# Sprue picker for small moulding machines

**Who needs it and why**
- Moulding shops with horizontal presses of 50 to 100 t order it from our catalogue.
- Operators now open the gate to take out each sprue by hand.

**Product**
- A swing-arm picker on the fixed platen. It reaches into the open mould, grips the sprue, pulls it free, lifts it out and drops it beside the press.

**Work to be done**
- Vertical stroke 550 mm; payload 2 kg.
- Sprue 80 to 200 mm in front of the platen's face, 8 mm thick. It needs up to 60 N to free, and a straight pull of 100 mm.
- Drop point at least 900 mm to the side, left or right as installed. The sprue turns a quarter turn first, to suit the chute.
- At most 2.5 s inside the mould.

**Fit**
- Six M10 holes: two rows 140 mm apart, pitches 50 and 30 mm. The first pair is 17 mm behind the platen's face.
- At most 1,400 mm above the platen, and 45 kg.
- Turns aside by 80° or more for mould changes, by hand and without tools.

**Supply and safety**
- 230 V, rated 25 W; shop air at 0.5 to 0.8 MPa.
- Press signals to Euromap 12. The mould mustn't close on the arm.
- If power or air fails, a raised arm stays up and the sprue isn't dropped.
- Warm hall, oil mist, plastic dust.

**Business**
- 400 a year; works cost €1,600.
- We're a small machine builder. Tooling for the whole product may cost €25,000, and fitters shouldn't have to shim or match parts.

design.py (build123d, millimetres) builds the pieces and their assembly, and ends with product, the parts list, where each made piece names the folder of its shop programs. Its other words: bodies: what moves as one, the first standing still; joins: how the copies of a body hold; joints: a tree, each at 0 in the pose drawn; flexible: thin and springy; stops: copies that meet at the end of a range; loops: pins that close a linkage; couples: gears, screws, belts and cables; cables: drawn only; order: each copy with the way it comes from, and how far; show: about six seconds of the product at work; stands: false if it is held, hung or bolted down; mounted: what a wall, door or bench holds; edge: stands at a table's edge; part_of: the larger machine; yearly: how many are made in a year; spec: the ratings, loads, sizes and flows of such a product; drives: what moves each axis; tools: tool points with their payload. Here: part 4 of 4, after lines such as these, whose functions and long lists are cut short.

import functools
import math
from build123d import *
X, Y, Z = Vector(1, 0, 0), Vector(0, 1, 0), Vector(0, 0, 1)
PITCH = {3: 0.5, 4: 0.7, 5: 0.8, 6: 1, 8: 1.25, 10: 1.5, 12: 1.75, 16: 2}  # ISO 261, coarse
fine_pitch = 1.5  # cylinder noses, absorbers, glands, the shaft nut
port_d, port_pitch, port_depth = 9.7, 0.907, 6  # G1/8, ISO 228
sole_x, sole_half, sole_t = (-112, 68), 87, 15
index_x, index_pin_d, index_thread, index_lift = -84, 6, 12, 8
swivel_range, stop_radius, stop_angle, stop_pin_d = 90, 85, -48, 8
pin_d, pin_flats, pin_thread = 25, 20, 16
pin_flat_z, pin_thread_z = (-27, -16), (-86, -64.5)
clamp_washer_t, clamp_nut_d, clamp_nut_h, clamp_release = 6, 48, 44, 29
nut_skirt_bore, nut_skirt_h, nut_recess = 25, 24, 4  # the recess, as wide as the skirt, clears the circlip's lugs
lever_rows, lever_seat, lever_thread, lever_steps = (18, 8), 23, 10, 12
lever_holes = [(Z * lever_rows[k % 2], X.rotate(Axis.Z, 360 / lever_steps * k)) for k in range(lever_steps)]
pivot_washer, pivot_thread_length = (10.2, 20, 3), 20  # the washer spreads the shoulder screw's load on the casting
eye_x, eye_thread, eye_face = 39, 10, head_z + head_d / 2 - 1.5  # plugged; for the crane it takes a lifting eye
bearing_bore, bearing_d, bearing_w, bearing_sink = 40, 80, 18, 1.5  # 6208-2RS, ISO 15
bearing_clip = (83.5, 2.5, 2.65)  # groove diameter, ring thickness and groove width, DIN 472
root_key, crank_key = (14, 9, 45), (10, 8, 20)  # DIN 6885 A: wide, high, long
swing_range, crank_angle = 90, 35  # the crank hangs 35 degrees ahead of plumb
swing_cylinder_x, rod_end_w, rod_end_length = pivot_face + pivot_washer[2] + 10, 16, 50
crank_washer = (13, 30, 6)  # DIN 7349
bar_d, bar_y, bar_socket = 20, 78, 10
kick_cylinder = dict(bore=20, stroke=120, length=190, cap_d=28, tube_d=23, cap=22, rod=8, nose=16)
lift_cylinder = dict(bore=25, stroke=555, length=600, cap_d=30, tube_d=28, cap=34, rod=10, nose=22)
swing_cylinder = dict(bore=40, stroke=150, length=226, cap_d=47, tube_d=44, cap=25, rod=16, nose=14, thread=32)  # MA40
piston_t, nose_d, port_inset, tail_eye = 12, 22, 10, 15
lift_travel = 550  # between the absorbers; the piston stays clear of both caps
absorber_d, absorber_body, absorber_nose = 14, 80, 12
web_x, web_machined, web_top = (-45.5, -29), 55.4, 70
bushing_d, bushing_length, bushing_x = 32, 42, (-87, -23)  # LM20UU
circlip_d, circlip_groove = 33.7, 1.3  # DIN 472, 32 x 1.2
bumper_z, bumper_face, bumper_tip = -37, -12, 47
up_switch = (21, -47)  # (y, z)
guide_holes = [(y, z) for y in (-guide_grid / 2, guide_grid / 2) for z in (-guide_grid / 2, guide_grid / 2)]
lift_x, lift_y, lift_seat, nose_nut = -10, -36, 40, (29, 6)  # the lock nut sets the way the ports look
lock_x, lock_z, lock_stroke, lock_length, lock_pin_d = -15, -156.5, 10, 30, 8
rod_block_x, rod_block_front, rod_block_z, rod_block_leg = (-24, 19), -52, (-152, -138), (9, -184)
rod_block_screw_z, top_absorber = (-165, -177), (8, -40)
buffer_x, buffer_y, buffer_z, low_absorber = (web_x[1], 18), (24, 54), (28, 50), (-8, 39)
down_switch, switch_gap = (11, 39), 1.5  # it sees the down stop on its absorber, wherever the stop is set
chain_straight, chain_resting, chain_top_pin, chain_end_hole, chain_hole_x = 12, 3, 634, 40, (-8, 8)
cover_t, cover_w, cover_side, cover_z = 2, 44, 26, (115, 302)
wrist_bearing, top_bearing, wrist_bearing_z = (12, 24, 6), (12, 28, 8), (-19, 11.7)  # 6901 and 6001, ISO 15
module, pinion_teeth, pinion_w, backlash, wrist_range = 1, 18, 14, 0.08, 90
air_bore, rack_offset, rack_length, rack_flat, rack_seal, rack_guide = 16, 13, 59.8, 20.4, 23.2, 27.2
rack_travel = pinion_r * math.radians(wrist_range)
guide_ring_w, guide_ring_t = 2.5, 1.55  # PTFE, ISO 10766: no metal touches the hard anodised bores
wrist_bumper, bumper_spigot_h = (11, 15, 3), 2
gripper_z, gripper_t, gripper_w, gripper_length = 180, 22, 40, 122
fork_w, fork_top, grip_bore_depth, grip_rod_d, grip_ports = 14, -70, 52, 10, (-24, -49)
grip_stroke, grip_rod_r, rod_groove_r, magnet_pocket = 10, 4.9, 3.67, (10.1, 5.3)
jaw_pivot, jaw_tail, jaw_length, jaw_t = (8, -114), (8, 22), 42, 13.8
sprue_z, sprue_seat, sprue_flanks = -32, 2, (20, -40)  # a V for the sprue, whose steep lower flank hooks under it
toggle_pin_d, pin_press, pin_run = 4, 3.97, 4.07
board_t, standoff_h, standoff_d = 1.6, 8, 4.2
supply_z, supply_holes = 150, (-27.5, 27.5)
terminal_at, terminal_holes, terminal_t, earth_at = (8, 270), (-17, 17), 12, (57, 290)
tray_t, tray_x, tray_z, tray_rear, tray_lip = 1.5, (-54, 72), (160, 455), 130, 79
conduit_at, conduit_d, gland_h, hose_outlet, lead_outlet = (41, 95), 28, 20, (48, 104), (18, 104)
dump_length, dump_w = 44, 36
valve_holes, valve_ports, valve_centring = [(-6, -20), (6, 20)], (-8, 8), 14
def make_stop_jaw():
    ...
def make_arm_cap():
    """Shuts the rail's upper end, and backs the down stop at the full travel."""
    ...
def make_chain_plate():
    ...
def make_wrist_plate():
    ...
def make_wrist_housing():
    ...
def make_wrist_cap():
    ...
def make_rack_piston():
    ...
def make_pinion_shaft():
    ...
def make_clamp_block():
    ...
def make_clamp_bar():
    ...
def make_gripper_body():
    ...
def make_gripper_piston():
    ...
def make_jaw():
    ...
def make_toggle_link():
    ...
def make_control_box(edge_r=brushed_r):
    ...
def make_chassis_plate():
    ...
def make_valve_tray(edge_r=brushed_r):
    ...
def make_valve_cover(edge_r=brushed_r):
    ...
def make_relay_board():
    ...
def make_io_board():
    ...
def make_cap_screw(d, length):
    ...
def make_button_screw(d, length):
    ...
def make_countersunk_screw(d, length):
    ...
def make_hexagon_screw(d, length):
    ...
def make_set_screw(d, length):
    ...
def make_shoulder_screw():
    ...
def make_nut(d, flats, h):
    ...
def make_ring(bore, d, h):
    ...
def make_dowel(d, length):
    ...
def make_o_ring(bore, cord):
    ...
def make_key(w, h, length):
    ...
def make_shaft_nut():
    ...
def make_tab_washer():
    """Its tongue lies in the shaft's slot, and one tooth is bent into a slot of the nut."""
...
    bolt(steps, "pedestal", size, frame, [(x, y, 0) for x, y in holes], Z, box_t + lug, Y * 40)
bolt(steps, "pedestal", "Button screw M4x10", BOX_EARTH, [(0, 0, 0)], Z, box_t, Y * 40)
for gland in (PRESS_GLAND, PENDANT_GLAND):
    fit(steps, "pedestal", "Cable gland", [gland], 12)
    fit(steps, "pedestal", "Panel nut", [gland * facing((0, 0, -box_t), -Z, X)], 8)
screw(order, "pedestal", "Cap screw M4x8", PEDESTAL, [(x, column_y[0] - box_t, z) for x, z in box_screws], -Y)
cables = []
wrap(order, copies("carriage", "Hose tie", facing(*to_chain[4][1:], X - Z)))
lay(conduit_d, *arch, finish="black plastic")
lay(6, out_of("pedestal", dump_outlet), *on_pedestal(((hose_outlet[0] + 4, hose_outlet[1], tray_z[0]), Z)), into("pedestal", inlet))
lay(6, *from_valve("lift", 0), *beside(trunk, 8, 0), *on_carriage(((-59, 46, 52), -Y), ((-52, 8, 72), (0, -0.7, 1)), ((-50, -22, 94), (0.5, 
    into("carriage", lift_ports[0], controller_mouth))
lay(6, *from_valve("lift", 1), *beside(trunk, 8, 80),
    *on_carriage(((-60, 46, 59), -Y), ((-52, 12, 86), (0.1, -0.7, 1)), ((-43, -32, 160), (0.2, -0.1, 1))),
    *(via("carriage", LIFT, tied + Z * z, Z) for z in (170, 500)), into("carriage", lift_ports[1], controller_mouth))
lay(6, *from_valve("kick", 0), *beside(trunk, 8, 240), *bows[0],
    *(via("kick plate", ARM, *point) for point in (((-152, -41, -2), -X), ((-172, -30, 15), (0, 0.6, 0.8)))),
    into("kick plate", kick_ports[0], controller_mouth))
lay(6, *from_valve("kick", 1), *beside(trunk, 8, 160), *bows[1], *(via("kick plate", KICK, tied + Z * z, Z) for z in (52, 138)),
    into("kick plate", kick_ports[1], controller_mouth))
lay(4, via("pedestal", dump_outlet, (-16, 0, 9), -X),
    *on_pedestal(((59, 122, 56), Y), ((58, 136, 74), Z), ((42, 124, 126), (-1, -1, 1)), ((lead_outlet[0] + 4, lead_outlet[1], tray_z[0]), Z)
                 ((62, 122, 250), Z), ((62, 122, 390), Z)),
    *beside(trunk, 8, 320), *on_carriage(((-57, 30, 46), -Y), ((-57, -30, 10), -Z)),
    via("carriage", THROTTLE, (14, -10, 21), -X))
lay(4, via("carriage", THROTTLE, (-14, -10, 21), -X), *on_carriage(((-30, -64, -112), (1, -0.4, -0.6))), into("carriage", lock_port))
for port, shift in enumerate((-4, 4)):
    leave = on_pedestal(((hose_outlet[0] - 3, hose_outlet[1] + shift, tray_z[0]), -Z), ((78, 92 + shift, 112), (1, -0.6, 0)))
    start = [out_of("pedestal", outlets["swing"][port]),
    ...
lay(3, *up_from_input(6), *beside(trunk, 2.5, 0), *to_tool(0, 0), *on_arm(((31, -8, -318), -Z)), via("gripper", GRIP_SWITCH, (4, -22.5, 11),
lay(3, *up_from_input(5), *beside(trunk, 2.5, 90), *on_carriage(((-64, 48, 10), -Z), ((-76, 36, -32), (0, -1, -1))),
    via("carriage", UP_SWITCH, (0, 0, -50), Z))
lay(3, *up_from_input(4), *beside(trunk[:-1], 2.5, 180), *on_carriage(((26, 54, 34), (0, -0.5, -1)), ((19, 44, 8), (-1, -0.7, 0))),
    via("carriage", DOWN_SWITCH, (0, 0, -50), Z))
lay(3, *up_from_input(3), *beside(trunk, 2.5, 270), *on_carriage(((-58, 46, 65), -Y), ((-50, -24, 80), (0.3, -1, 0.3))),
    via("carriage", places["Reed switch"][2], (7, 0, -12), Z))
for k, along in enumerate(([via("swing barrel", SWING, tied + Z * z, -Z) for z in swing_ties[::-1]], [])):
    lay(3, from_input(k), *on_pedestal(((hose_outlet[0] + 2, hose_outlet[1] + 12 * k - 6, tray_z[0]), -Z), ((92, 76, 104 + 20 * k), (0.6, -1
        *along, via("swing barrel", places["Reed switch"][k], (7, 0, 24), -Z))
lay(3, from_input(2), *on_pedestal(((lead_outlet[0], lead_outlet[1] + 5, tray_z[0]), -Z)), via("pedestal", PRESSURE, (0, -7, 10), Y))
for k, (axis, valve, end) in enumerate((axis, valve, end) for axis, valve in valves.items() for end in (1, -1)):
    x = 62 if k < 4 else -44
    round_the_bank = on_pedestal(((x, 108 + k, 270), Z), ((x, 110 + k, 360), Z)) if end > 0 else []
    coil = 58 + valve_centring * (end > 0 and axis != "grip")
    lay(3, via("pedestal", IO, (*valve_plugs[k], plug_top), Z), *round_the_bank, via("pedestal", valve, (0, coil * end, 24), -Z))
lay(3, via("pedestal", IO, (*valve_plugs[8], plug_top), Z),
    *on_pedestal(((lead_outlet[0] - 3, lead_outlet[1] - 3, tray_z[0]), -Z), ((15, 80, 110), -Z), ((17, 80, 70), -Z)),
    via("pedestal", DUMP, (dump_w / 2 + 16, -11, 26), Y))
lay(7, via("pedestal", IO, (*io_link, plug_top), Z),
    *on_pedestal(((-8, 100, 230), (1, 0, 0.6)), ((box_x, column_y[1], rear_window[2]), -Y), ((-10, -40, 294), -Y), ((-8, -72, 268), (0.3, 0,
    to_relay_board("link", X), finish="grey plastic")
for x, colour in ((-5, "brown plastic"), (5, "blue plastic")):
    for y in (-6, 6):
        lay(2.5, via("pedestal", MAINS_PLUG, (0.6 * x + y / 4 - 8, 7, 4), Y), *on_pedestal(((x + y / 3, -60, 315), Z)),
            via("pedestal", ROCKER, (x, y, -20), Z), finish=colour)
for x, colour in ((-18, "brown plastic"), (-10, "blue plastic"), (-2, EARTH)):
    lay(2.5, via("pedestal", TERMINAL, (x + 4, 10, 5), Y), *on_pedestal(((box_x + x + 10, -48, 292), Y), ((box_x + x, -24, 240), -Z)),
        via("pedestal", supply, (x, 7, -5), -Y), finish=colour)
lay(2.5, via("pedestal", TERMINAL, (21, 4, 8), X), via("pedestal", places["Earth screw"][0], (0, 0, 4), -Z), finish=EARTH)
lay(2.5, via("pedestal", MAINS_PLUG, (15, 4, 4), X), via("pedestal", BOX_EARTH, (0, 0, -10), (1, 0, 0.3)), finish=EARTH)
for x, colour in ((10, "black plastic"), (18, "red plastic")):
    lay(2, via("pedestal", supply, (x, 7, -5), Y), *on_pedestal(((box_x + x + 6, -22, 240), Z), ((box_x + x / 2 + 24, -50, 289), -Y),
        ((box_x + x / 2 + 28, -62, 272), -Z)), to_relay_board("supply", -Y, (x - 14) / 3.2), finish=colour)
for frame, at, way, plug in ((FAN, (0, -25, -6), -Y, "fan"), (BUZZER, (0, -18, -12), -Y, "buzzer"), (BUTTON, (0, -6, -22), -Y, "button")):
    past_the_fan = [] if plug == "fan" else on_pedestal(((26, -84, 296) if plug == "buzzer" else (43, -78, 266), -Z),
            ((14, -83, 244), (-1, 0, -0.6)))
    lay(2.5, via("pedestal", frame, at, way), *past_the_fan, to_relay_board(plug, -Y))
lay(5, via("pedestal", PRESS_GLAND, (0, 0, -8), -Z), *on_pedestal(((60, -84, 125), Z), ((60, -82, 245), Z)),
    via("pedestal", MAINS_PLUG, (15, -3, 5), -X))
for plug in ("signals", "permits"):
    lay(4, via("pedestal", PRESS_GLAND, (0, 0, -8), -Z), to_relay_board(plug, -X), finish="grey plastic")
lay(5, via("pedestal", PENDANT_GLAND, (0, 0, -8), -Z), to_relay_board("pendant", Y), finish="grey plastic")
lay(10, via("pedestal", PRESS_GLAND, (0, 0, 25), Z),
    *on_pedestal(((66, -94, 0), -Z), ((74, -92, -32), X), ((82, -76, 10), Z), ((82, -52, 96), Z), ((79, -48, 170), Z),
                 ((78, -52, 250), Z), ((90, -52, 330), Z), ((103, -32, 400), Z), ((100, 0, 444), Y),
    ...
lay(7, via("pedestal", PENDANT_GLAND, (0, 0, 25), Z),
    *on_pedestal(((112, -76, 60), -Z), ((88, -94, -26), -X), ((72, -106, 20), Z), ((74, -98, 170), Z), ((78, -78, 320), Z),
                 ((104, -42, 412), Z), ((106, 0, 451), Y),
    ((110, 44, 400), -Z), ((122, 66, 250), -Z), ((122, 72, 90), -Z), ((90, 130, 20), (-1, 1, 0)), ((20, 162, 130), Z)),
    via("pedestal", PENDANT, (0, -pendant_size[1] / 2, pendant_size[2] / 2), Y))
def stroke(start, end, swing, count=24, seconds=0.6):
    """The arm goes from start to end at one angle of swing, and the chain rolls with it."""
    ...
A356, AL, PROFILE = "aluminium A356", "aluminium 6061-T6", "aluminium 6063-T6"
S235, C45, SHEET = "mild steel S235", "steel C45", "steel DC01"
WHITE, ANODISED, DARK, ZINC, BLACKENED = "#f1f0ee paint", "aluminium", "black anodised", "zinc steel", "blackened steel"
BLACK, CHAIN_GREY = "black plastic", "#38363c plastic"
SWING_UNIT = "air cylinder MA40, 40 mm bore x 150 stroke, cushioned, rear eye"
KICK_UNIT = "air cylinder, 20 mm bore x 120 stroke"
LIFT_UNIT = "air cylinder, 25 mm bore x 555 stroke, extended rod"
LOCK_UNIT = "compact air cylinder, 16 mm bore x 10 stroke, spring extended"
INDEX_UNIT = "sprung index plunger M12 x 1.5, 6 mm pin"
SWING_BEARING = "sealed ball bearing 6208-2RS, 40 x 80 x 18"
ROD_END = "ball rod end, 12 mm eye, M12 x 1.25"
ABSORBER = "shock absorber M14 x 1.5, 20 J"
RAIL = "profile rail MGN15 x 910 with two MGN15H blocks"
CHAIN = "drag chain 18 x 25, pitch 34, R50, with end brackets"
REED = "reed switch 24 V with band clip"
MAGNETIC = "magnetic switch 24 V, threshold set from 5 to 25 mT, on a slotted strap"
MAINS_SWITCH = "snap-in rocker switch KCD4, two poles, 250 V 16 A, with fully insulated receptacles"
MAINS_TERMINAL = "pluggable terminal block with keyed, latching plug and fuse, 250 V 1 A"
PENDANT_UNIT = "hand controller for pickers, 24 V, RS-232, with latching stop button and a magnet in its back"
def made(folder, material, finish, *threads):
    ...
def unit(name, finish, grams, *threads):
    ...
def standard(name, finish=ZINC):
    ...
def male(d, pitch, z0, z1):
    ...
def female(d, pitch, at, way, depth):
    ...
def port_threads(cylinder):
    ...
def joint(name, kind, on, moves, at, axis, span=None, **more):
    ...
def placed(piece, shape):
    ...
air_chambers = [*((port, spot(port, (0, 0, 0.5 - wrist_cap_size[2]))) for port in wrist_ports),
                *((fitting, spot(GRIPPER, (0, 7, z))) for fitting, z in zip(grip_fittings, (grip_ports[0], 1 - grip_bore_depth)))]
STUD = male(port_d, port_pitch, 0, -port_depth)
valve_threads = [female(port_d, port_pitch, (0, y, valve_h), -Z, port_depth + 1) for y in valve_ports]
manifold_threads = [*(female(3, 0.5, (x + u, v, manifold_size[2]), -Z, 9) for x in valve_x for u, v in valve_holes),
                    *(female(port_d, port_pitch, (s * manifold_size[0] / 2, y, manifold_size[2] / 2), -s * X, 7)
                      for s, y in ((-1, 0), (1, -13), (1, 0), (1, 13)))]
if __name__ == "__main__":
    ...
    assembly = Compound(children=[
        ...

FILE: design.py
        *placed("Stop jaw", make_stop_jaw()),  # Stop jaw
        *placed("Arm cap", make_arm_cap()),  # Arm cap
        *placed("Chain plate", make_chain_plate()),  # Chain plate
        *placed("Wrist plate", make_wrist_plate()),  # Wrist plate
        *placed("Wrist housing", make_wrist_housing()),  # Wrist housing
        *placed("Wrist cap", make_wrist_cap()),  # Wrist cap
        *placed("Rack piston", make_rack_piston()),  # Rack piston
        *placed("Pinion shaft", make_pinion_shaft()),  # Pinion shaft
        *placed("Clamp block", make_clamp_block()),  # Clamp block
        *placed("Clamp bar", make_clamp_bar()),  # Clamp bar
        *placed("Gripper body", make_gripper_body()),  # Gripper body
        *placed("Gripper piston", make_gripper_piston()),  # Gripper piston
        *placed("Jaw", make_jaw()),  # Jaw
        *placed("Toggle link", make_toggle_link()),  # Toggle link
        *placed("Control box", make_control_box()),  # Control box
        *placed("Chassis plate", make_chassis_plate()),  # Chassis plate
        *placed("Valve tray", make_valve_tray()),  # Valve tray
        *placed("Valve cover", make_valve_cover()),  # Valve cover
        *placed("Relay board", make_relay_board()),  # Relay board
        *placed("IO board", make_io_board()),  # IO board
        *placed("Swing cylinder", make_swing_barrel()),  # Swing cylinder
        *placed("Swing piston rod", make_piston_rod(swing_cylinder, swing_reach, 12, 26)),  # Swing piston rod
        *placed("Kick cylinder", make_barrel(kick_cylinder)),  # Kick cylinder
        *placed("Kick piston rod", make_piston_rod(kick_cylinder, kick_reach, 8, 20)),  # Kick piston rod
        *placed("Lift cylinder", make_barrel(lift_cylinder)),  # Lift cylinder
        *placed("Lift piston rod", make_piston_rod(lift_cylinder, lift_reach, 10, 24, lift_travel)),  # Lift piston rod
        *placed("Lock cylinder", make_lock_cylinder()),  # Lock cylinder
        *placed("Lock pin", make_lock_pin()),  # Lock pin
        *placed("Index sleeve", make_index_sleeve()),  # Index sleeve
        *placed("Index pin", make_index_pin()),  # Index pin
        *placed("Swing bearing outer", make_ring(52.7, bearing_d, bearing_w)),  # Swing bearing outer
        *placed("Swing bearing inner", make_ring(bearing_bore, 52.6, bearing_w)),  # Swing bearing inner
        *placed("Shaft nut", make_shaft_nut()),  # Shaft nut
        *placed("Tab washer", make_tab_washer()),  # Tab washer
        *placed("Eye plug", make_eye_plug()),  # Eye plug
        *placed("Root key", make_key(*root_key)),  # Root key
        *placed("Crank key", make_key(*crank_key)),  # Crank key
        *placed("Rod end", make_rod_end()),  # Rod end
        *placed("Rod end ball", make_rod_end_ball()),  # Rod end ball
        *placed("Pivot screw", make_shoulder_screw()),  # Pivot screw
        *placed("Ball bushing", make_ring(bar_d + 0.04, bushing_d, bushing_length)),  # Ball bushing
        *placed("Pin circlip", make_circlip(15.2, 22.6, 1)),  # Pin circlip
        *placed("Bearing circlip", make_circlip(70, *bearing_clip[:2])),  # Bearing circlip
        *placed("Circlip", make_circlip(28, circlip_d, 1.2)),  # Circlip
        *placed("Floating joint", make_floating_joint()),  # Floating joint
        *placed("Shock absorber", make_absorber()),  # Shock absorber
        *placed("Absorber plunger", make_absorber_plunger()),  # Absorber plunger
        *placed("Guide rail", make_rail()),  # Guide rail
        *placed("Guide block", make_guide_block()),  # Guide block
        *placed("Chain link", make_chain_link()),  # Chain link
        *placed("Chain fixed end", make_chain_end(False)),  # Chain fixed end
        *placed("Chain moving end", make_chain_end(True)),  # Chain moving end
        *placed("Speed controller", make_speed_controller()),  # Speed controller
        *placed("Kick speed controller", make_speed_controller()),  # Kick speed controller
        *placed("Wrist speed controller", make_small_speed_controller()),  # Wrist speed controller
        *placed("Lock throttle", make_throttle()),  # Lock throttle
        *placed("Elbow M5", make_elbow(5, 4)),  # Elbow M5
        *placed("Elbow 4", make_elbow(port_d, 4)),  # Elbow 4
        *placed("Elbow 6", make_elbow(port_d, 6)),  # Elbow 6
        *placed("Twin elbow", make_twin_elbow()),  # Twin elbow
        *placed("Inlet tee", make_elbow(port_d, 6, 4)),  # Inlet tee
        *placed("Manifold", make_manifold()),  # Manifold
        *placed("Solenoid valve", make_valve(valve_centring)),  # Solenoid valve
        *placed("Double solenoid valve", make_valve(0)),  # Double solenoid valve
        *placed("Dump valve", make_dump_valve()),  # Dump valve
        *placed("Check elbow", make_elbow(port_d, 6)),  # Check elbow
        *placed("Port plug", make_port_unit(13, 3)),  # Port plug
        *placed("Silencer", make_port_unit(11, 18)),  # Silencer
        *placed("Pressure switch", make_port_unit(14, 18)),  # Pressure switch
        *placed("Filter regulator", make_regulator()),  # Filter regulator
        *placed("Regulator bracket", make_regulator_bracket()),  # Regulator bracket
        *placed("Hand controller", make_hand_controller()),  # Hand controller
        *placed("Stop button", make_stop_button()),  # Stop button
        *placed("Reed switch", make_reed_switch()),  # Reed switch
        *placed("Swing switch band", make_ring(swing_cylinder["tube_d"], swing_cylinder["tube_d"] + 1.2, 7)),  # Swing switch band
        *placed("Lift switch band", make_ring(lift_cylinder["tube_d"], lift_cylinder["tube_d"] + 1.2, 7)),  # Lift switch band
        *placed("Arm-up switch", make_proximity_switch()),  # Arm-up switch
        *placed("Arm-down switch", make_proximity_switch()),  # Arm-down switch
        *placed("Grip switch", make_grip_switch()),  # Grip switch
        *placed("Grip switch strap", make_grip_switch_strap()),  # Grip switch strap
        *placed("Lift cable tie", make_cable_tie(lift_cylinder["tube_d"], 6)),  # Lift cable tie
        *placed("Kick cable tie", make_cable_tie(kick_cylinder["tube_d"], 6)),  # Kick cable tie
        *placed("Swing cable tie", make_cable_tie(swing_cylinder["tube_d"], 3)),  # Swing cable tie
        *placed("Hose tie", make_hose_tie()),  # Hose tie
        *placed("Hose clip", make_hose_clip()),  # Hose clip
        *placed("Conduit gland", make_gland(conduit_d, 34, gland_h, conduit_d + 0.5)),  # Conduit gland
        *placed("Ring nut", make_nut(conduit_d, 34, 6)),  # Ring nut
        *placed("Cable gland", make_gland(16, 19, 25, 10)),  # Cable gland
        *placed("Panel nut", make_nut(16, 20, 4)),  # Panel nut
        *placed("Cover grommet", make_grommet(cover_t)),  # Cover grommet
        *placed("Tray grommet", make_grommet(tray_t)),  # Tray grommet
        *placed("Power unit", make_power_unit()),  # Power unit
        *placed("Mains terminal", make_mains_terminal()),  # Mains terminal
        *placed("Mains plug", make_mains_plug()),  # Mains plug
        *placed("Mains switch", make_rocker_frame()),  # Mains switch
        *placed("Mains rocker", make_rocker()),  # Mains rocker
        *placed("Start button", make_button()),  # Start button
        *placed("Fan", make_fan()),  # Fan
        *placed("Buzzer", make_buzzer()),  # Buzzer
        *placed("Upper wrist bearing outer", make_ring(17.2, *top_bearing[1:])),  # Upper wrist bearing outer
        *placed("Upper wrist bearing inner", make_ring(top_bearing[0], 17.1, top_bearing[2])),  # Upper wrist bearing inner
        *placed("Lower wrist bearing outer", make_ring(15.9, *wrist_bearing[1:])),  # Lower wrist bearing outer
        *placed("Lower wrist bearing inner", make_ring(wrist_bearing[0], 15.8, wrist_bearing[2])),  # Lower wrist bearing inner
        *placed("Piston O-ring", make_o_ring(12.5, 2)),  # Piston O-ring
        *placed("Rod O-ring", make_o_ring(7, 1.5)),  # Rod O-ring
        *placed("Piston guide ring", make_ring(air_bore - 2 * guide_ring_t, air_bore - 0.06, guide_ring_w)),  # Piston guide ring
        *placed("Rod guide ring", make_ring(grip_rod_d - 2 * guide_ring_t, grip_rod_d - 0.06, guide_ring_w)),  # Rod guide ring
        *placed("Wrist bumper", make_ring(wrist_bumper[0] + 0.05, *wrist_bumper[1:])),  # Wrist bumper
        *placed("Face O-ring", make_o_ring(16.5, 1.5)),  # Face O-ring
        *placed("Piston magnet", make_dowel(10, 5)),  # Piston magnet
        *placed("Swivel stop pin", make_dowel(stop_pin_d, 28)),  # Swivel stop pin
        *placed("Jaw pin", make_dowel(toggle_pin_d, gripper_t)),  # Jaw pin
        *placed("Toggle pin", make_dowel(toggle_pin_d, grip_rod_d)),  # Toggle pin
        *placed("Tail pin", make_dowel(toggle_pin_d, 10)),  # Tail pin
        *placed("Clamp washer", make_ring(17, 40, clamp_washer_t)),  # Clamp washer
        *placed("Pivot washer", make_ring(*pivot_washer)),  # Pivot washer
        *placed("Nut M5", make_nut(5, 8, 4.7)),  # Nut M5
        *placed("Nut M4", make_nut(4, 7, 3.2)),  # Nut M4
        *placed("Nut M3", make_nut(3, 5.5, 2.4)),  # Nut M3
        *placed("Crank washer", make_ring(*crank_washer)),  # Crank washer
        *placed("Crank nut", make_nut(12, 18, 10.8)),  # Crank nut
        *placed("Thin nut M14", make_nut(14, 21, 7)),  # Thin nut M14
        *placed("Nose nut", make_nut(nose_d, *nose_nut)),  # Nose nut
        *placed("Thin nut M12", make_nut(12, 18, 6)),  # Thin nut M12
        *placed("Thin nut M10", make_nut(10, 16, 5)),  # Thin nut M10
        *placed("Thin nut M8", make_nut(8, 13, 4)),  # Thin nut M8
        *placed("Switch nut", make_nut(8, 13, 4)),  # Switch nut
        *placed("Standoff", make_ring(3, standoff_d, standoff_h)),  # Standoff
        *placed("Clinch nut", make_clinch_nut()),  # Clinch nut
        *placed("Earth screw", make_cap_screw(4, 8)),  # Earth screw
        *placed("Button screw M3x6", make_button_screw(3, 6)),  # Button screw M3x6
        *placed("Button screw M3x8", make_button_screw(3, 8)),  # Button screw M3x8
        *placed("Button screw M3x16", make_button_screw(3, 16)),  # Button screw M3x16
        *placed("Button screw M4x6", make_button_screw(4, 6)),  # Button screw M4x6
        *placed("Button screw M4x8", make_button_screw(4, 8)),  # Button screw M4x8
        *placed("Button screw M4x10", make_button_screw(4, 10)),  # Button screw M4x10
        *placed("Button screw M5x10", make_button_screw(5, 10)),  # Button screw M5x10
        *placed("Bright button screw M5x10", make_button_screw(5, 10)),  # Bright button screw M5x10
        *placed("Button screw M6x16", make_button_screw(6, 16)),  # Button screw M6x16
        *placed("Cap screw M3x10", make_cap_screw(3, 10)),  # Cap screw M3x10
        *placed("Cap screw M3x20", make_cap_screw(3, 20)),  # Cap screw M3x20
        *placed("Cap screw M3x35", make_cap_screw(3, 35)),  # Cap screw M3x35
        *placed("Cap screw M4x8", make_cap_screw(4, 8)),  # Cap screw M4x8
        *placed("Cap screw M4x12", make_cap_screw(4, 12)),  # Cap screw M4x12
        *placed("Cap screw M4x16", make_cap_screw(4, 16)),  # Cap screw M4x16
        *placed("Cap screw M4x20", make_cap_screw(4, 20)),  # Cap screw M4x20
        *placed("Cap screw M4x35", make_cap_screw(4, 35)),  # Cap screw M4x35
        *placed("Cap screw M5x12", make_cap_screw(5, 12)),  # Cap screw M5x12
        *placed("Cap screw M5x16", make_cap_screw(5, 16)),  # Cap screw M5x16
        *placed("Cap screw M5x20", make_cap_screw(5, 20)),  # Cap screw M5x20
        *placed("Cap screw M5x60", make_cap_screw(5, 60)),  # Cap screw M5x60
        *placed("Cap screw M6x16", make_cap_screw(6, 16)),  # Cap screw M6x16
        *placed("Cap screw M6x25", make_cap_screw(6, 25)),  # Cap screw M6x25
        *placed("Cap screw M6x30", make_cap_screw(6, 30)),  # Cap screw M6x30
        *placed("Cap screw M6x35", make_cap_screw(6, 35)),  # Cap screw M6x35
        *placed("Cap screw M8x20", make_cap_screw(8, 20)),  # Cap screw M8x20
        *placed("Cap screw M8x30", make_cap_screw(8, 30)),  # Cap screw M8x30
        *placed("Cap screw M8x35", make_cap_screw(8, 35)),  # Cap screw M8x35
        *placed("Countersunk screw M6x20", make_countersunk_screw(6, 20)),  # Countersunk screw M6x20
        *placed("Hexagon screw M12x65", make_hexagon_screw(12, 65)),  # Hexagon screw M12x65
        *placed("Set screw M6x12", make_set_screw(6, 12)),  # Set screw M6x12
    ])

product = {
    "name": "Pneumatic swing-arm sprue picker robot",
    "yearly": 400,
    "pieces": {
        "Foot": made("foot", A356, WHITE),
        "Swivel disc": made("swivel_disc", S235, BLACKENED),
        "Swivel pin": made("swivel_pin", C45, ZINC, male(pin_thread, 2, *pin_thread_z)),
        "Clamp nut": made("clamp_nut", C45, ZINC, female(pin_thread, 2, (0, 0, nut_skirt_h), Z, clamp_nut_h - nut_skirt_h - nut_recess),
                          *(female(lever_thread, 1.5, listed(at + way * lever_seat), -way, 11) for at, way in lever_holes)),
        "Clamp lever": made("clamp_lever", C45, "chrome", male(lever_thread, 1.5, -3, -14)),
        "Pedestal": made("pedestal", A356, WHITE),
        "Swing shaft": made("swing_shaft", C45, BLACKENED),
        "Bearing spacer": made("bearing_spacer", S235, BLACKENED),
        "Bearing cap": made("bearing_cap", AL, WHITE),
        "Pin spacer": made("pin_spacer", C45, BLACKENED),
        "Crank": made("crank", A356, WHITE),
        "Root bracket": made("root_bracket", A356, "aluminium"),
        "Side member": made("side_member", PROFILE, WHITE),
        "End plate": made("end_plate", AL, WHITE),
        "Guide bar": made("guide_bar", "hardened shaft steel", "chrome"),
        "Kick plate": made("kick_plate", AL, WHITE),
        "Stroke stop": made("stroke_stop", AL, ANODISED),
        "Carriage": made("carriage", A356, WHITE, female(absorber_d, fine_pitch, (bumper_face, -bar_y, bumper_z), -X, 33),
                         female(8, 1, (web_x[0], *up_switch), X, 16)),
        "Bushing spacer": made("bushing_spacer", AL, "aluminium"),
        "Arm stand": made("arm_stand", AL, WHITE),
        "Lock hanger": made("lock_hanger", S235, ZINC),
        "Buffer block": made("buffer_block", AL, ANODISED, female(absorber_d, fine_pitch, (*low_absorber, buffer_z[0]), Z, 22),
                             female(8, 1, (*down_switch, buffer_z[0]), Z, 22)),
        "Conduit bracket": made("conduit_bracket", S235, WHITE),
        "Arm cover": made("arm_cover", SHEET, WHITE),
        "Cover stay": made("cover_stay", "structural steel S355", WHITE),
        "Arm profile": made("arm_profile", PROFILE, ANODISED),
        "Rod block": made("rod_block", S235, ZINC, female(absorber_d, fine_pitch, (*top_absorber, rod_block_z[0]), Z, 14),
                          female(10, 1.25, (lift_x, lift_y, rod_block_z[0]), Z, 14)),
        "Down stop": made("down_stop", "alloy steel 42CrMo4", ZINC),
        "Stop jaw": made("stop_jaw", "alloy steel 42CrMo4", ZINC),
        "Arm cap": made("arm_cap", S235, ZINC),
        "Chain plate": made("chain_plate", S235, ZINC),
        "Wrist plate": made("wrist_plate", AL, DARK),
        "Wrist housing": made("wrist_housing", AL, DARK),
        "Wrist cap": made("wrist_cap", AL, DARK),
        "Rack piston": made("rack_piston", "brass C360", "brass"),
        "Pinion shaft": made("pinion_shaft", "alloy steel 42CrMo4", BLACKENED),
        "Clamp block": made("clamp_block", AL, ANODISED),
        "Clamp bar": made("clamp_bar", S235, ZINC),
        "Gripper body": made("gripper_body", AL, ANODISED),
        "Gripper piston": made("gripper_piston", "stainless steel 303", "stainless steel"),
        "Jaw": made("jaw", "aluminium 7075-T6", ANODISED),
        "Toggle link": made("toggle_link", "stainless steel 304", "stainless steel"),
        "Control box": made("control_box", SHEET, WHITE),
        "Chassis plate": made("chassis_plate", "galvanised steel DX51D", ZINC),
        "Valve tray": made("valve_tray", SHEET, WHITE),
        "Valve cover": made("valve_cover", SHEET, WHITE),
        "Relay board": made("relay_board", "FR4", "green plastic"),
        "IO board": made("io_board", "FR4", "green plastic"),
        "Swing cylinder": unit(SWING_UNIT, "aluminium", 580, *port_threads(swing_cylinder)),
        "Swing piston rod": unit(SWING_UNIT, "chrome", 390, male(12, 1.25, -swing_reach, 26 - swing_reach)),
        "Kick cylinder": unit(KICK_UNIT, "aluminium", 170, male(nose_d, fine_pitch, 0, -kick_cylinder["nose"]),
                              *port_threads(kick_cylinder)),
        "Kick piston rod": unit(KICK_UNIT, "chrome", 85, male(8, 1.25, -kick_reach, 20 - kick_reach)),
        "Lift cylinder": unit(LIFT_UNIT, "aluminium", 380, male(nose_d, fine_pitch, 0, -lift_cylinder["nose"]),
                              *port_threads(lift_cylinder)),
        "Lift piston rod": unit(LIFT_UNIT, "chrome", 480, male(10, 1.25, -lift_reach, 24 - lift_reach)),
        "Lock cylinder": unit(LOCK_UNIT, "aluminium", 55, female(5, 0.8, (15.5, 0, 7), -X, 5)),
        "Lock pin": unit(LOCK_UNIT, "chrome", 12),
        "Index sleeve": unit(INDEX_UNIT, BLACKENED, 25, male(index_thread, fine_pitch, 0, -22)),
        "Index pin": unit(INDEX_UNIT, ZINC, 20),
        "Swing bearing outer": unit(SWING_BEARING, "steel", 230),
        "Swing bearing inner": unit(SWING_BEARING, "steel", 140),
        "Shaft nut": unit("bearing nut KM8, M40 x 1.5", "steel", 85, female(40, fine_pitch, (0, 0, 0), Z, 9)),
        "Tab washer": unit("tab washer MB8", "steel", 12),
        "Eye plug": {**unit("sealing plug M10, nylon", BLACK, 1, male(eye_thread, 1.5, 0, -7)), "material": "PA6"},
        "Root key": unit("parallel key DIN 6885 A 14 x 9 x 45", "steel", 41),
        "Crank key": unit("parallel key DIN 6885 A 10 x 8 x 20", "steel", 11),
        "Rod end": unit(ROD_END, "chrome", 90, female(12, 1.25, (rod_end_length, 0, 0), -X, 24)),
        "Rod end ball": unit(ROD_END, "chrome", 25),
        "Pivot screw": unit("shoulder screw 12 x 20, thread M10 x 20, thread lock", BLACKENED, 44, male(10, 1.5, 0, -pivot_thread_length)),
        "Ball bushing": unit("linear ball bushing LM20UU", "steel", 88),
        "Pin circlip": {**unit("circlip DIN 471, 16 x 1", BLACKENED, 1), "material": "spring steel", "flexible": True},
        "Bearing circlip": {**unit("circlip DIN 472, 80 x 2.5", BLACKENED, 22), "material": "spring steel", "flexible": True},
        "Circlip": {**unit("circlip DIN 472, 32 x 1.2", BLACKENED, 2), "material": "spring steel", "flexible": True},
        "Floating joint": unit("floating joint M8 x 1.25", ZINC, 70, male(8, 1.25, 0, -14), female(8, 1.25, (0, 0, 44), -Z, 13)),
        "Shock absorber": unit(ABSORBER, BLACKENED, 65, male(absorber_d, fine_pitch, -absorber_nose, -absorber_nose - absorber_body)),
        "Absorber plunger": unit(ABSORBER, "#a82a3a plastic", 5),
        "Guide rail": unit(RAIL, "steel", 960),
        "Guide block": unit(RAIL, "steel", 92, *(female(3, 0.5, (-16, y, z), X, 4) for y, z in guide_holes)),
        "Chain link": unit(CHAIN, CHAIN_GREY, 11),
        "Chain fixed end": unit(CHAIN, CHAIN_GREY, 16),
        "Chain moving end": unit(CHAIN, CHAIN_GREY, 16),
        "Speed controller": unit("meter-out speed controller G1/8, 6 mm hose, metal", "nickel", 28, STUD),
        "Kick speed controller": unit("meter-out speed controller G1/8, 6 mm hose", BLACK, 18, STUD),
        "Wrist speed controller": unit("meter-out speed controller M5, 4 mm hose, low flow", BLACK, 6, male(5, 0.8, 0, -4)),
        "Lock throttle": unit("in-line one-way flow control, free to vent, 4 mm hose", BLACK, 14),
        "Elbow M5": unit("push-in elbow M5, 4 mm hose", BLACK, 4, male(5, 0.8, 0, -4)),
        "Elbow 4": unit("push-in elbow G1/8, 4 mm hose", BLACK, 8, STUD),
        "Elbow 6": unit("push-in elbow G1/8, 6 mm hose", BLACK, 9, STUD),
        "Twin elbow": unit("push-in double banjo G1/8, 6 and 4 mm hose", BLACK, 14, STUD),
        "Inlet tee": unit("push-in branch tee G1/8, 6 and 4 mm hose", BLACK, 11, STUD),
        "Manifold": unit("valve manifold, four stations, 18 mm series", "aluminium", 230, *manifold_threads),
        "Solenoid valve": unit("5/3 solenoid valve, closed centre, 4V130C-06, 24 V 2.5 W", "aluminium", 200, *valve_threads),
        "Double solenoid valve": unit("5/2 double solenoid valve 4V120-06, 24 V 2.5 W", "aluminium", 175, *valve_threads),
        "Dump valve": unit("3/2 soft-start and dump valve G1/8, normally shut, 24 V 2.5 W", "aluminium", 190, STUD,
                           female(port_d, port_pitch, (0, 0, dump_length), -Z, 7), female(port_d, port_pitch, (0, dump_w / 2, 16), -Y, 7)),
        "Check elbow": unit("push-in elbow G1/8 with check valve, 6 mm hose", "nickel", 18, STUD),
        "Port plug": unit("sealing plug G1/8", "nickel", 6, STUD),
        "Silencer": unit("sintered silencer G1/8", "brass", 9, STUD),
        "Pressure switch": unit("pressure switch G1/8 with snubber, opens under 4.5 bar, 24 V 2 A", BLACK, 15, STUD),
        "Filter regulator": unit("filter regulator with gauge, 0.05 to 0.85 MPa", "dark grey plastic", 220,
                                 male(conduit_d, fine_pitch, 0, 11), female(port_d, port_pitch, (20, 0, -21), -X, 7)),
        "Regulator bracket": unit("wall bracket for the filter regulator", ZINC, 55),
        "Hand controller": unit(PENDANT_UNIT, "dark grey plastic", 300),
        "Stop button": unit(PENDANT_UNIT, "#c0202c plastic", 20),
        "Reed switch": unit(REED, "#8d8680 plastic", 16),
        "Swing switch band": {**unit(REED, BLACKENED, 5), "material": "stainless steel 304", "flexible": True},
        "Lift switch band": {**unit(REED, "stainless steel", 3), "material": "stainless steel 304", "flexible": True},
        "Arm-up switch": unit("inductive proximity switch M8 x 1, 24 V", "nickel", 15, male(8, 1, 0, -50)),
        "Arm-down switch": unit("inductive proximity switch M8 x 1, 3 mm range, 24 V", "nickel", 15, male(8, 1, 0, -50)),
        "Grip switch": unit(MAGNETIC, "#d8c84a plastic", 3),
        "Grip switch strap": unit(MAGNETIC, "stainless steel", 2),
        "Lift cable tie": {**unit("cable tie 3.6 x 150", "grey plastic", 1), "material": "PA6", "flexible": True},
        "Kick cable tie": {**unit("cable tie 3.6 x 120", BLACK, 1), "material": "PA6", "flexible": True},
        "Swing cable tie": {**unit("cable tie 3.6 x 200", BLACK, 1), "material": "PA6", "flexible": True},
        "Hose tie": {**unit("cable tie 3.6 x 100", BLACK, 1), "material": "PA6", "flexible": True},
        "Hose clip": {**unit("P-clip for 12 mm, nylon", BLACK, 1), "material": "PA6"},
        "Conduit gland": unit("conduit gland 28 mm, M28 x 1.5", BLACK, 18, male(conduit_d, fine_pitch, 0, -11)),
        "Ring nut": unit("plastic lock nut M28 x 1.5", BLACK, 3, female(conduit_d, fine_pitch, (0, 0, 0), Z, 6)),
        "Cable gland": standard("GLAND M16", BLACK),
        "Panel nut": unit("plastic lock nut M16 x 1.5", BLACK, 1, female(16, fine_pitch, (0, 0, 0), Z, 4)),
        "Cover grommet": {**unit("grommet 22 x 2", "black rubber", 1), "material": "rubber"},
        "Tray grommet": {**unit("grommet 22 x 1.5", "black rubber", 1), "material": "rubber"},
        "Power unit": unit("power supply 230 V to 24 V 1.9 A 45 W", "aluminium", 250,
                           *(female(3, 0.5, (0, 0, z), Y, 6) for z in supply_holes)),
        "Mains terminal": unit(MAINS_TERMINAL, "grey plastic", 14, *(female(3, 0.5, (x, 0, 0), Z, 8) for x in terminal_holes)),
        "Mains plug": unit(MAINS_TERMINAL, "grey plastic", 10),
        "Mains switch": unit(MAINS_SWITCH, BLACK, 14),
        "Mains rocker": unit(MAINS_SWITCH, "#c0202c plastic", 2),
        "Start button": unit("illuminated push button 16 mm, 24 V", "#1fa84f plastic", 10, male(16, fine_pitch, 0, -14)),
        "Fan": unit("fan 50 x 50 x 10, 24 V 1.5 W", BLACK, 18),
        "Buzzer": unit("buzzer 24 V 0.3 W", BLACK, 14),
        "Upper wrist bearing outer": standard("BEARING 6001", "steel"),
        "Upper wrist bearing inner": standard("BEARING 6001", "steel"),
        "Lower wrist bearing outer": standard("BEARING 6901", "steel"),
        "Lower wrist bearing inner": standard("BEARING 6901", "steel"),
        "Piston O-ring": standard("ORING 12.5x2", "black rubber"),
        "Rod O-ring": standard("ORING 7x1.5", "black rubber"),
        "Piston guide ring": {**unit("split guide ring for a 16 bore, 2.5 x 1.55", "brown plastic", 0.4), "material": "PTFE", "flexible": True},
        "Rod guide ring": {**unit("split guide ring for a 10 bore, 2.5 x 1.55", "brown plastic", 0.2), "material": "PTFE", "flexible": True},
        "Wrist bumper": {**unit("polyurethane bumper ring 11 x 15 x 3, 90 Shore A", "black rubber", 0.3), "material": "rubber"},
        "Face O-ring": standard("ORING 16.5x1.5", "black rubber"),
        "Piston magnet": standard("MAGNET 10x5", "nickel"),
        "Swivel stop pin": unit("hardened dowel pin ISO 8734, 8 m6 x 28", "steel", 11),
        "Jaw pin": standard("ISO2338 4x22", "steel"),
        "Toggle pin": standard("ISO2338 4x10", "steel"),
        "Tail pin": standard("ISO2338 4x10", "steel"),
        "Clamp washer": unit("heavy washer DIN 7349, 17 x 40 x 6", ZINC, 48),
        "Pivot washer": unit("hardened washer 10.2 x 20 x 3, 45 HRC", BLACKENED, 5),
        "Nut M5": standard("ISO4032 M5"),
        "Nut M4": standard("ISO4032 M4"),
        "Nut M3": standard("ISO4032 M3"),
        "Crank washer": unit("heavy washer DIN 7349, 13 x 30 x 6", ZINC, 27),
        "Crank nut": standard("ISO4032 M12"),
        "Thin nut M14": standard("ISO4035 M14x1.5"),
        "Nose nut": unit("cylinder lock nut M22 x 1.5", ZINC, 17, female(nose_d, fine_pitch, (0, 0, 0), Z, nose_nut[1])),
        "Thin nut M12": standard("ISO4035 M12x1.25"),
        "Thin nut M10": standard("ISO4035 M10x1.25"),
        "Thin nut M8": standard("ISO4035 M8"),
        "Switch nut": standard("ISO4035 M8x1"),
        "Standoff": standard("STANDOFF M3x8"),
        "Clinch nut": standard("CLINCH M4"),
        "Earth screw": standard("ISO4762 M4x8"),
        "Button screw M3x6": standard("ISO7380 M3x6"),
        "Button screw M3x8": standard("ISO7380 M3x8"),
        "Button screw M3x16": standard("ISO7380 M3x16"),
        "Button screw M4x6": standard("ISO7380 M4x6", BLACKENED),
        "Button screw M4x8": standard("ISO7380 M4x8", BLACKENED),
        "Button screw M4x10": standard("ISO7380 M4x10", BLACKENED),
        "Button screw M5x10": standard("ISO7380 M5x10", BLACKENED),
        "Bright button screw M5x10": standard("ISO7380 M5x10"),
        "Button screw M6x16": standard("ISO7380 M6x16", BLACKENED),
        "Cap screw M3x10": standard("ISO4762 M3x10", BLACKENED),
        "Cap screw M3x20": standard("ISO4762 M3x20", BLACKENED),
        "Cap screw M3x35": standard("ISO4762 M3x35", BLACKENED),
        "Cap screw M4x8": standard("ISO4762 M4x8", BLACKENED),
        "Cap screw M4x12": standard("ISO4762 M4x12", BLACKENED),
        "Cap screw M4x16": standard("ISO4762 M4x16", BLACKENED),
        "Cap screw M4x20": standard("ISO4762 M4x20", BLACKENED),
        "Cap screw M4x35": standard("ISO4762 M4x35", BLACKENED),
        "Cap screw M5x12": standard("ISO4762 M5x12", BLACKENED),
        "Cap screw M5x16": standard("ISO4762 M5x16", BLACKENED),
        "Cap screw M5x20": standard("ISO4762 M5x20", BLACKENED),
        "Cap screw M5x60": standard("ISO4762 M5x60", BLACKENED),
        "Cap screw M6x16": standard("ISO4762 M6x16", BLACKENED),
        "Cap screw M6x25": standard("ISO4762 M6x25", BLACKENED),
        "Cap screw M6x30": standard("ISO4762 M6x30", BLACKENED),
        "Cap screw M6x35": standard("ISO4762 M6x35", BLACKENED),
        "Cap screw M8x20": standard("ISO4762 M8x20", BLACKENED),
        "Cap screw M8x30": standard("ISO4762 M8x30", BLACKENED),
        "Cap screw M8x35": standard("ISO4762 M8x35", BLACKENED),
        "Countersunk screw M6x20": standard("ISO10642 M6x20", BLACKENED),
        "Hexagon screw M12x65": standard("ISO4017 M12x65", BLACKENED),
        "Set screw M6x12": standard("ISO4026 M6x12", BLACKENED),
    },

    "bodies": bodies,
    # Standoffs and clinch nuts are clinched, not pressed; all screws on moving links have thread lock
    "joins": joins,
    "joints": [
        joint("swivel clamp", "screw", "foot", "clamp", spot(CLAMP), -Z, (0, clamp_release), pitch=PITCH[pin_thread]),
        joint("swivel", "hinge", "foot", "pedestal", spot(PEDESTAL), Z, (0, swivel_range),
              after={"swivel clamp": clamp_release, "index": index_lift}, holds_by=["Swivel pin-1", "Pedestal-1"]),
        # The plunger's own spring drops it into the disc
        joint("index", "slide", "pedestal", "index pin", spot(INDEX), Z, (0, index_lift)),
        # Set for 90 degrees toward the front. The slot gives down to 60, the crank's other keyway the rear side
        joint("swing", "hinge", "pedestal", "beam", spot(BEAM), -X, (0, swing_range)),
        joint("swing cylinder pivot", "hinge", "pedestal", "swing barrel", swing_pivot, X),
        joint("swing cylinder stroke", "slide", "swing barrel", "swing rod", spot(SWING), swing_way, (0, swing_cylinder["stroke"])),
        joint("reach setting", "slide", "beam", "kick plate", spot(PLATE), X, reach_range, holds_by=["Kick plate-1", "Guide bar-1"]),
        joint("kick", "slide", "kick plate", "carriage", spot(KICK), X, (0, kick_cylinder["stroke"]),
              after={"reach setting": working_reach}),
        joint("drop lock", "slide", "carriage", "lock pin", spot(LOCK), -Y, (0, lock_stroke)),
        joint("lift", "slide", "carriage", "arm", spot(ARM), -Z, (0, lift_travel), after={"drop lock": lock_stroke}),
        joint("wrist", "hinge", "arm", "gripper", spot(WRIST), Z, (0, wrist_range)),
        joint("wrist rack", "slide", "arm", "wrist rack", spot(RACK), -Y, (0, rack_travel)),
        joint("grip", "slide", "gripper", "grip piston", spot(TOGGLE), Z, (0, grip_stroke)),
        *(joint(f"{side} jaw", "hinge", "gripper", f"{side} jaw", spot(frame, (0, *jaw_pivot)), heading(frame, X))
          for side, frame in jaw_sides.items()),
        *(joint(f"{side} link", "hinge", "grip piston", f"{side} link", spot(TOGGLE), heading(frame, X))
          for side, frame in jaw_sides.items()),
        *(joint(chain_bodies[k], "hinge", chain_bodies[k - 1], chain_bodies[k], spot(chain_places[k]), -X,
                (-2 - chain_bends[k], 40 - chain_bends[k]), limp=True) for k in range(chain_resting, len(chain_places) - 1)),
    ],
    "loops": [
        {"between": ["swing rod", "beam"], "at": listed(crank_pin), "axis": listed(X)},
        *({"between": [f"{side} link", f"{side} jaw"], "at": listed(spot(frame, tail_pin)), "axis": listed(X)}
          for side, frame in jaw_sides.items()),
        {"between": chain_bodies[-2:], "at": listed(spot(chain_places[-1])), "axis": listed(X)},
    ],
    "couples": [{"follows": "wrist", "drive": "wrist rack", "ratio": wrist_range / rack_travel,
                 "between": ["Pinion shaft-1", "Rack piston-1"]}],
    "stops": [
        *({"joint": "swivel", "at": at, "between": ["Swivel stop pin-1", "Swivel disc-1"]} for at in (0, swivel_range)),
        {"joint": "lift", "at": 0, "between": ["Absorber plunger-3", "Arm stand-1"]},
        {"joint": "lift", "at": lift_travel, "between": ["Down stop-1", "Absorber plunger-1"]},
        {"joint": "kick", "at": 0, "between": ["Carriage-1", "Absorber plunger-4"]},
        {"joint": "kick", "at": kick_cylinder["stroke"], "between": ["Absorber plunger-2", "Stroke stop-1"]},
    ],
    # Piston areas at 0.49 MPa; the bought cylinders' friction is left out
    # Swing: outward, at its shortest and longest lever (38 N m back). Kick and lift: rod side and full side.
    # Wrist and grip: with and without seal friction (the grip opens with 60 N). Drop lock: with and without its spring.
    "drives": [
        {"joint": "swing", "by": ["Swing cylinder-1", "Swing piston rod-1"], "rated": 45, "peak": 65, "speed": 120},
        {"joint": "kick", "by": ["Kick cylinder-1", "Kick piston rod-1"], "rated": 129, "peak": 154, "speed": 400},
        {"joint": "lift", "by": ["Lift cylinder-1", "Lift piston rod-1"], "rated": 202, "peak": 240, "speed": 1200},
        {"joint": "wrist rack", "by": ["Wrist housing-1", "Rack piston-1"], "rated": 90, "peak": 98, "speed": 47},
        {"joint": "grip", "by": ["Gripper body-1", "Gripper piston-1"], "rated": 90, "peak": 98, "speed": 100},
        {"joint": "drop lock", "by": ["Lock cylinder-1", "Lock pin-1"], "rated": 60, "peak": 73, "speed": 100},
    ],
    "tools": [{"on": "Gripper body-1", "at": listed(spot(GRIPPER, (0, 0, jaw_pivot[1] + sprue_z))), "payload_kg": 2}],
    "cables": cables,
    "order": order,
    "show": [
        {"move": {"drop lock": lock_stroke, "grip": grip_stroke, "reach setting": working_reach}, "seconds": 0.6},
        *stroke(0, lift_travel, 0),
        {"move": {"kick": kick_cylinder["stroke"]}, "seconds": 0.4},
        {"move": {"grip": 3}, "seconds": 0.2},
        {"move": {"kick": 0}, "seconds": 0.4},
        *stroke(lift_travel, 0, 0),
        {"move": {"swing": swing_range, "wrist rack": rack_travel}, "seconds": 0.9},
        *stroke(0, lift_travel, swing_range),
        {"move": {"grip": grip_stroke}, "seconds": 0.2},
        *stroke(lift_travel, 0, swing_range),
        {"move": {"swing": 0, "wrist rack": 0}, "seconds": 0.9},
        {"move": {"drop lock": 0, "grip": 0, "swivel clamp": clamp_release, "index": index_lift}, "seconds": 0.2},
        {"move": {"swivel": swivel_range}, "seconds": 0.8},
        {"move": {"swivel": 0, "reach setting": 0}, "seconds": 0.8},
        {"move": {"swivel clamp": 0, "index": 0}, "seconds": 0.2},
    ],
    "spec": {
        "grams": 35000, "volts": 230, "watts": 25,
        "loads": [{"in": "Wrist housing-1", "bar": 8}, {"in": "Gripper body-1", "bar": 8}, {"joint": "swivel clamp", "newtons": 300}],
        "flows": [{"of": "air", "bar": 4.9, "in": listed(spot(fitting, (14, 0, 9))), "out": listed(chamber), "bore": 1.5}
                  for fitting, chamber in air_chambers],
    },
    "stands": False,
    "mounted": ["Foot-1"],
    "part_of": "injection moulding machine",
    "edge": [-1, 0, -sole_x[0]],
}
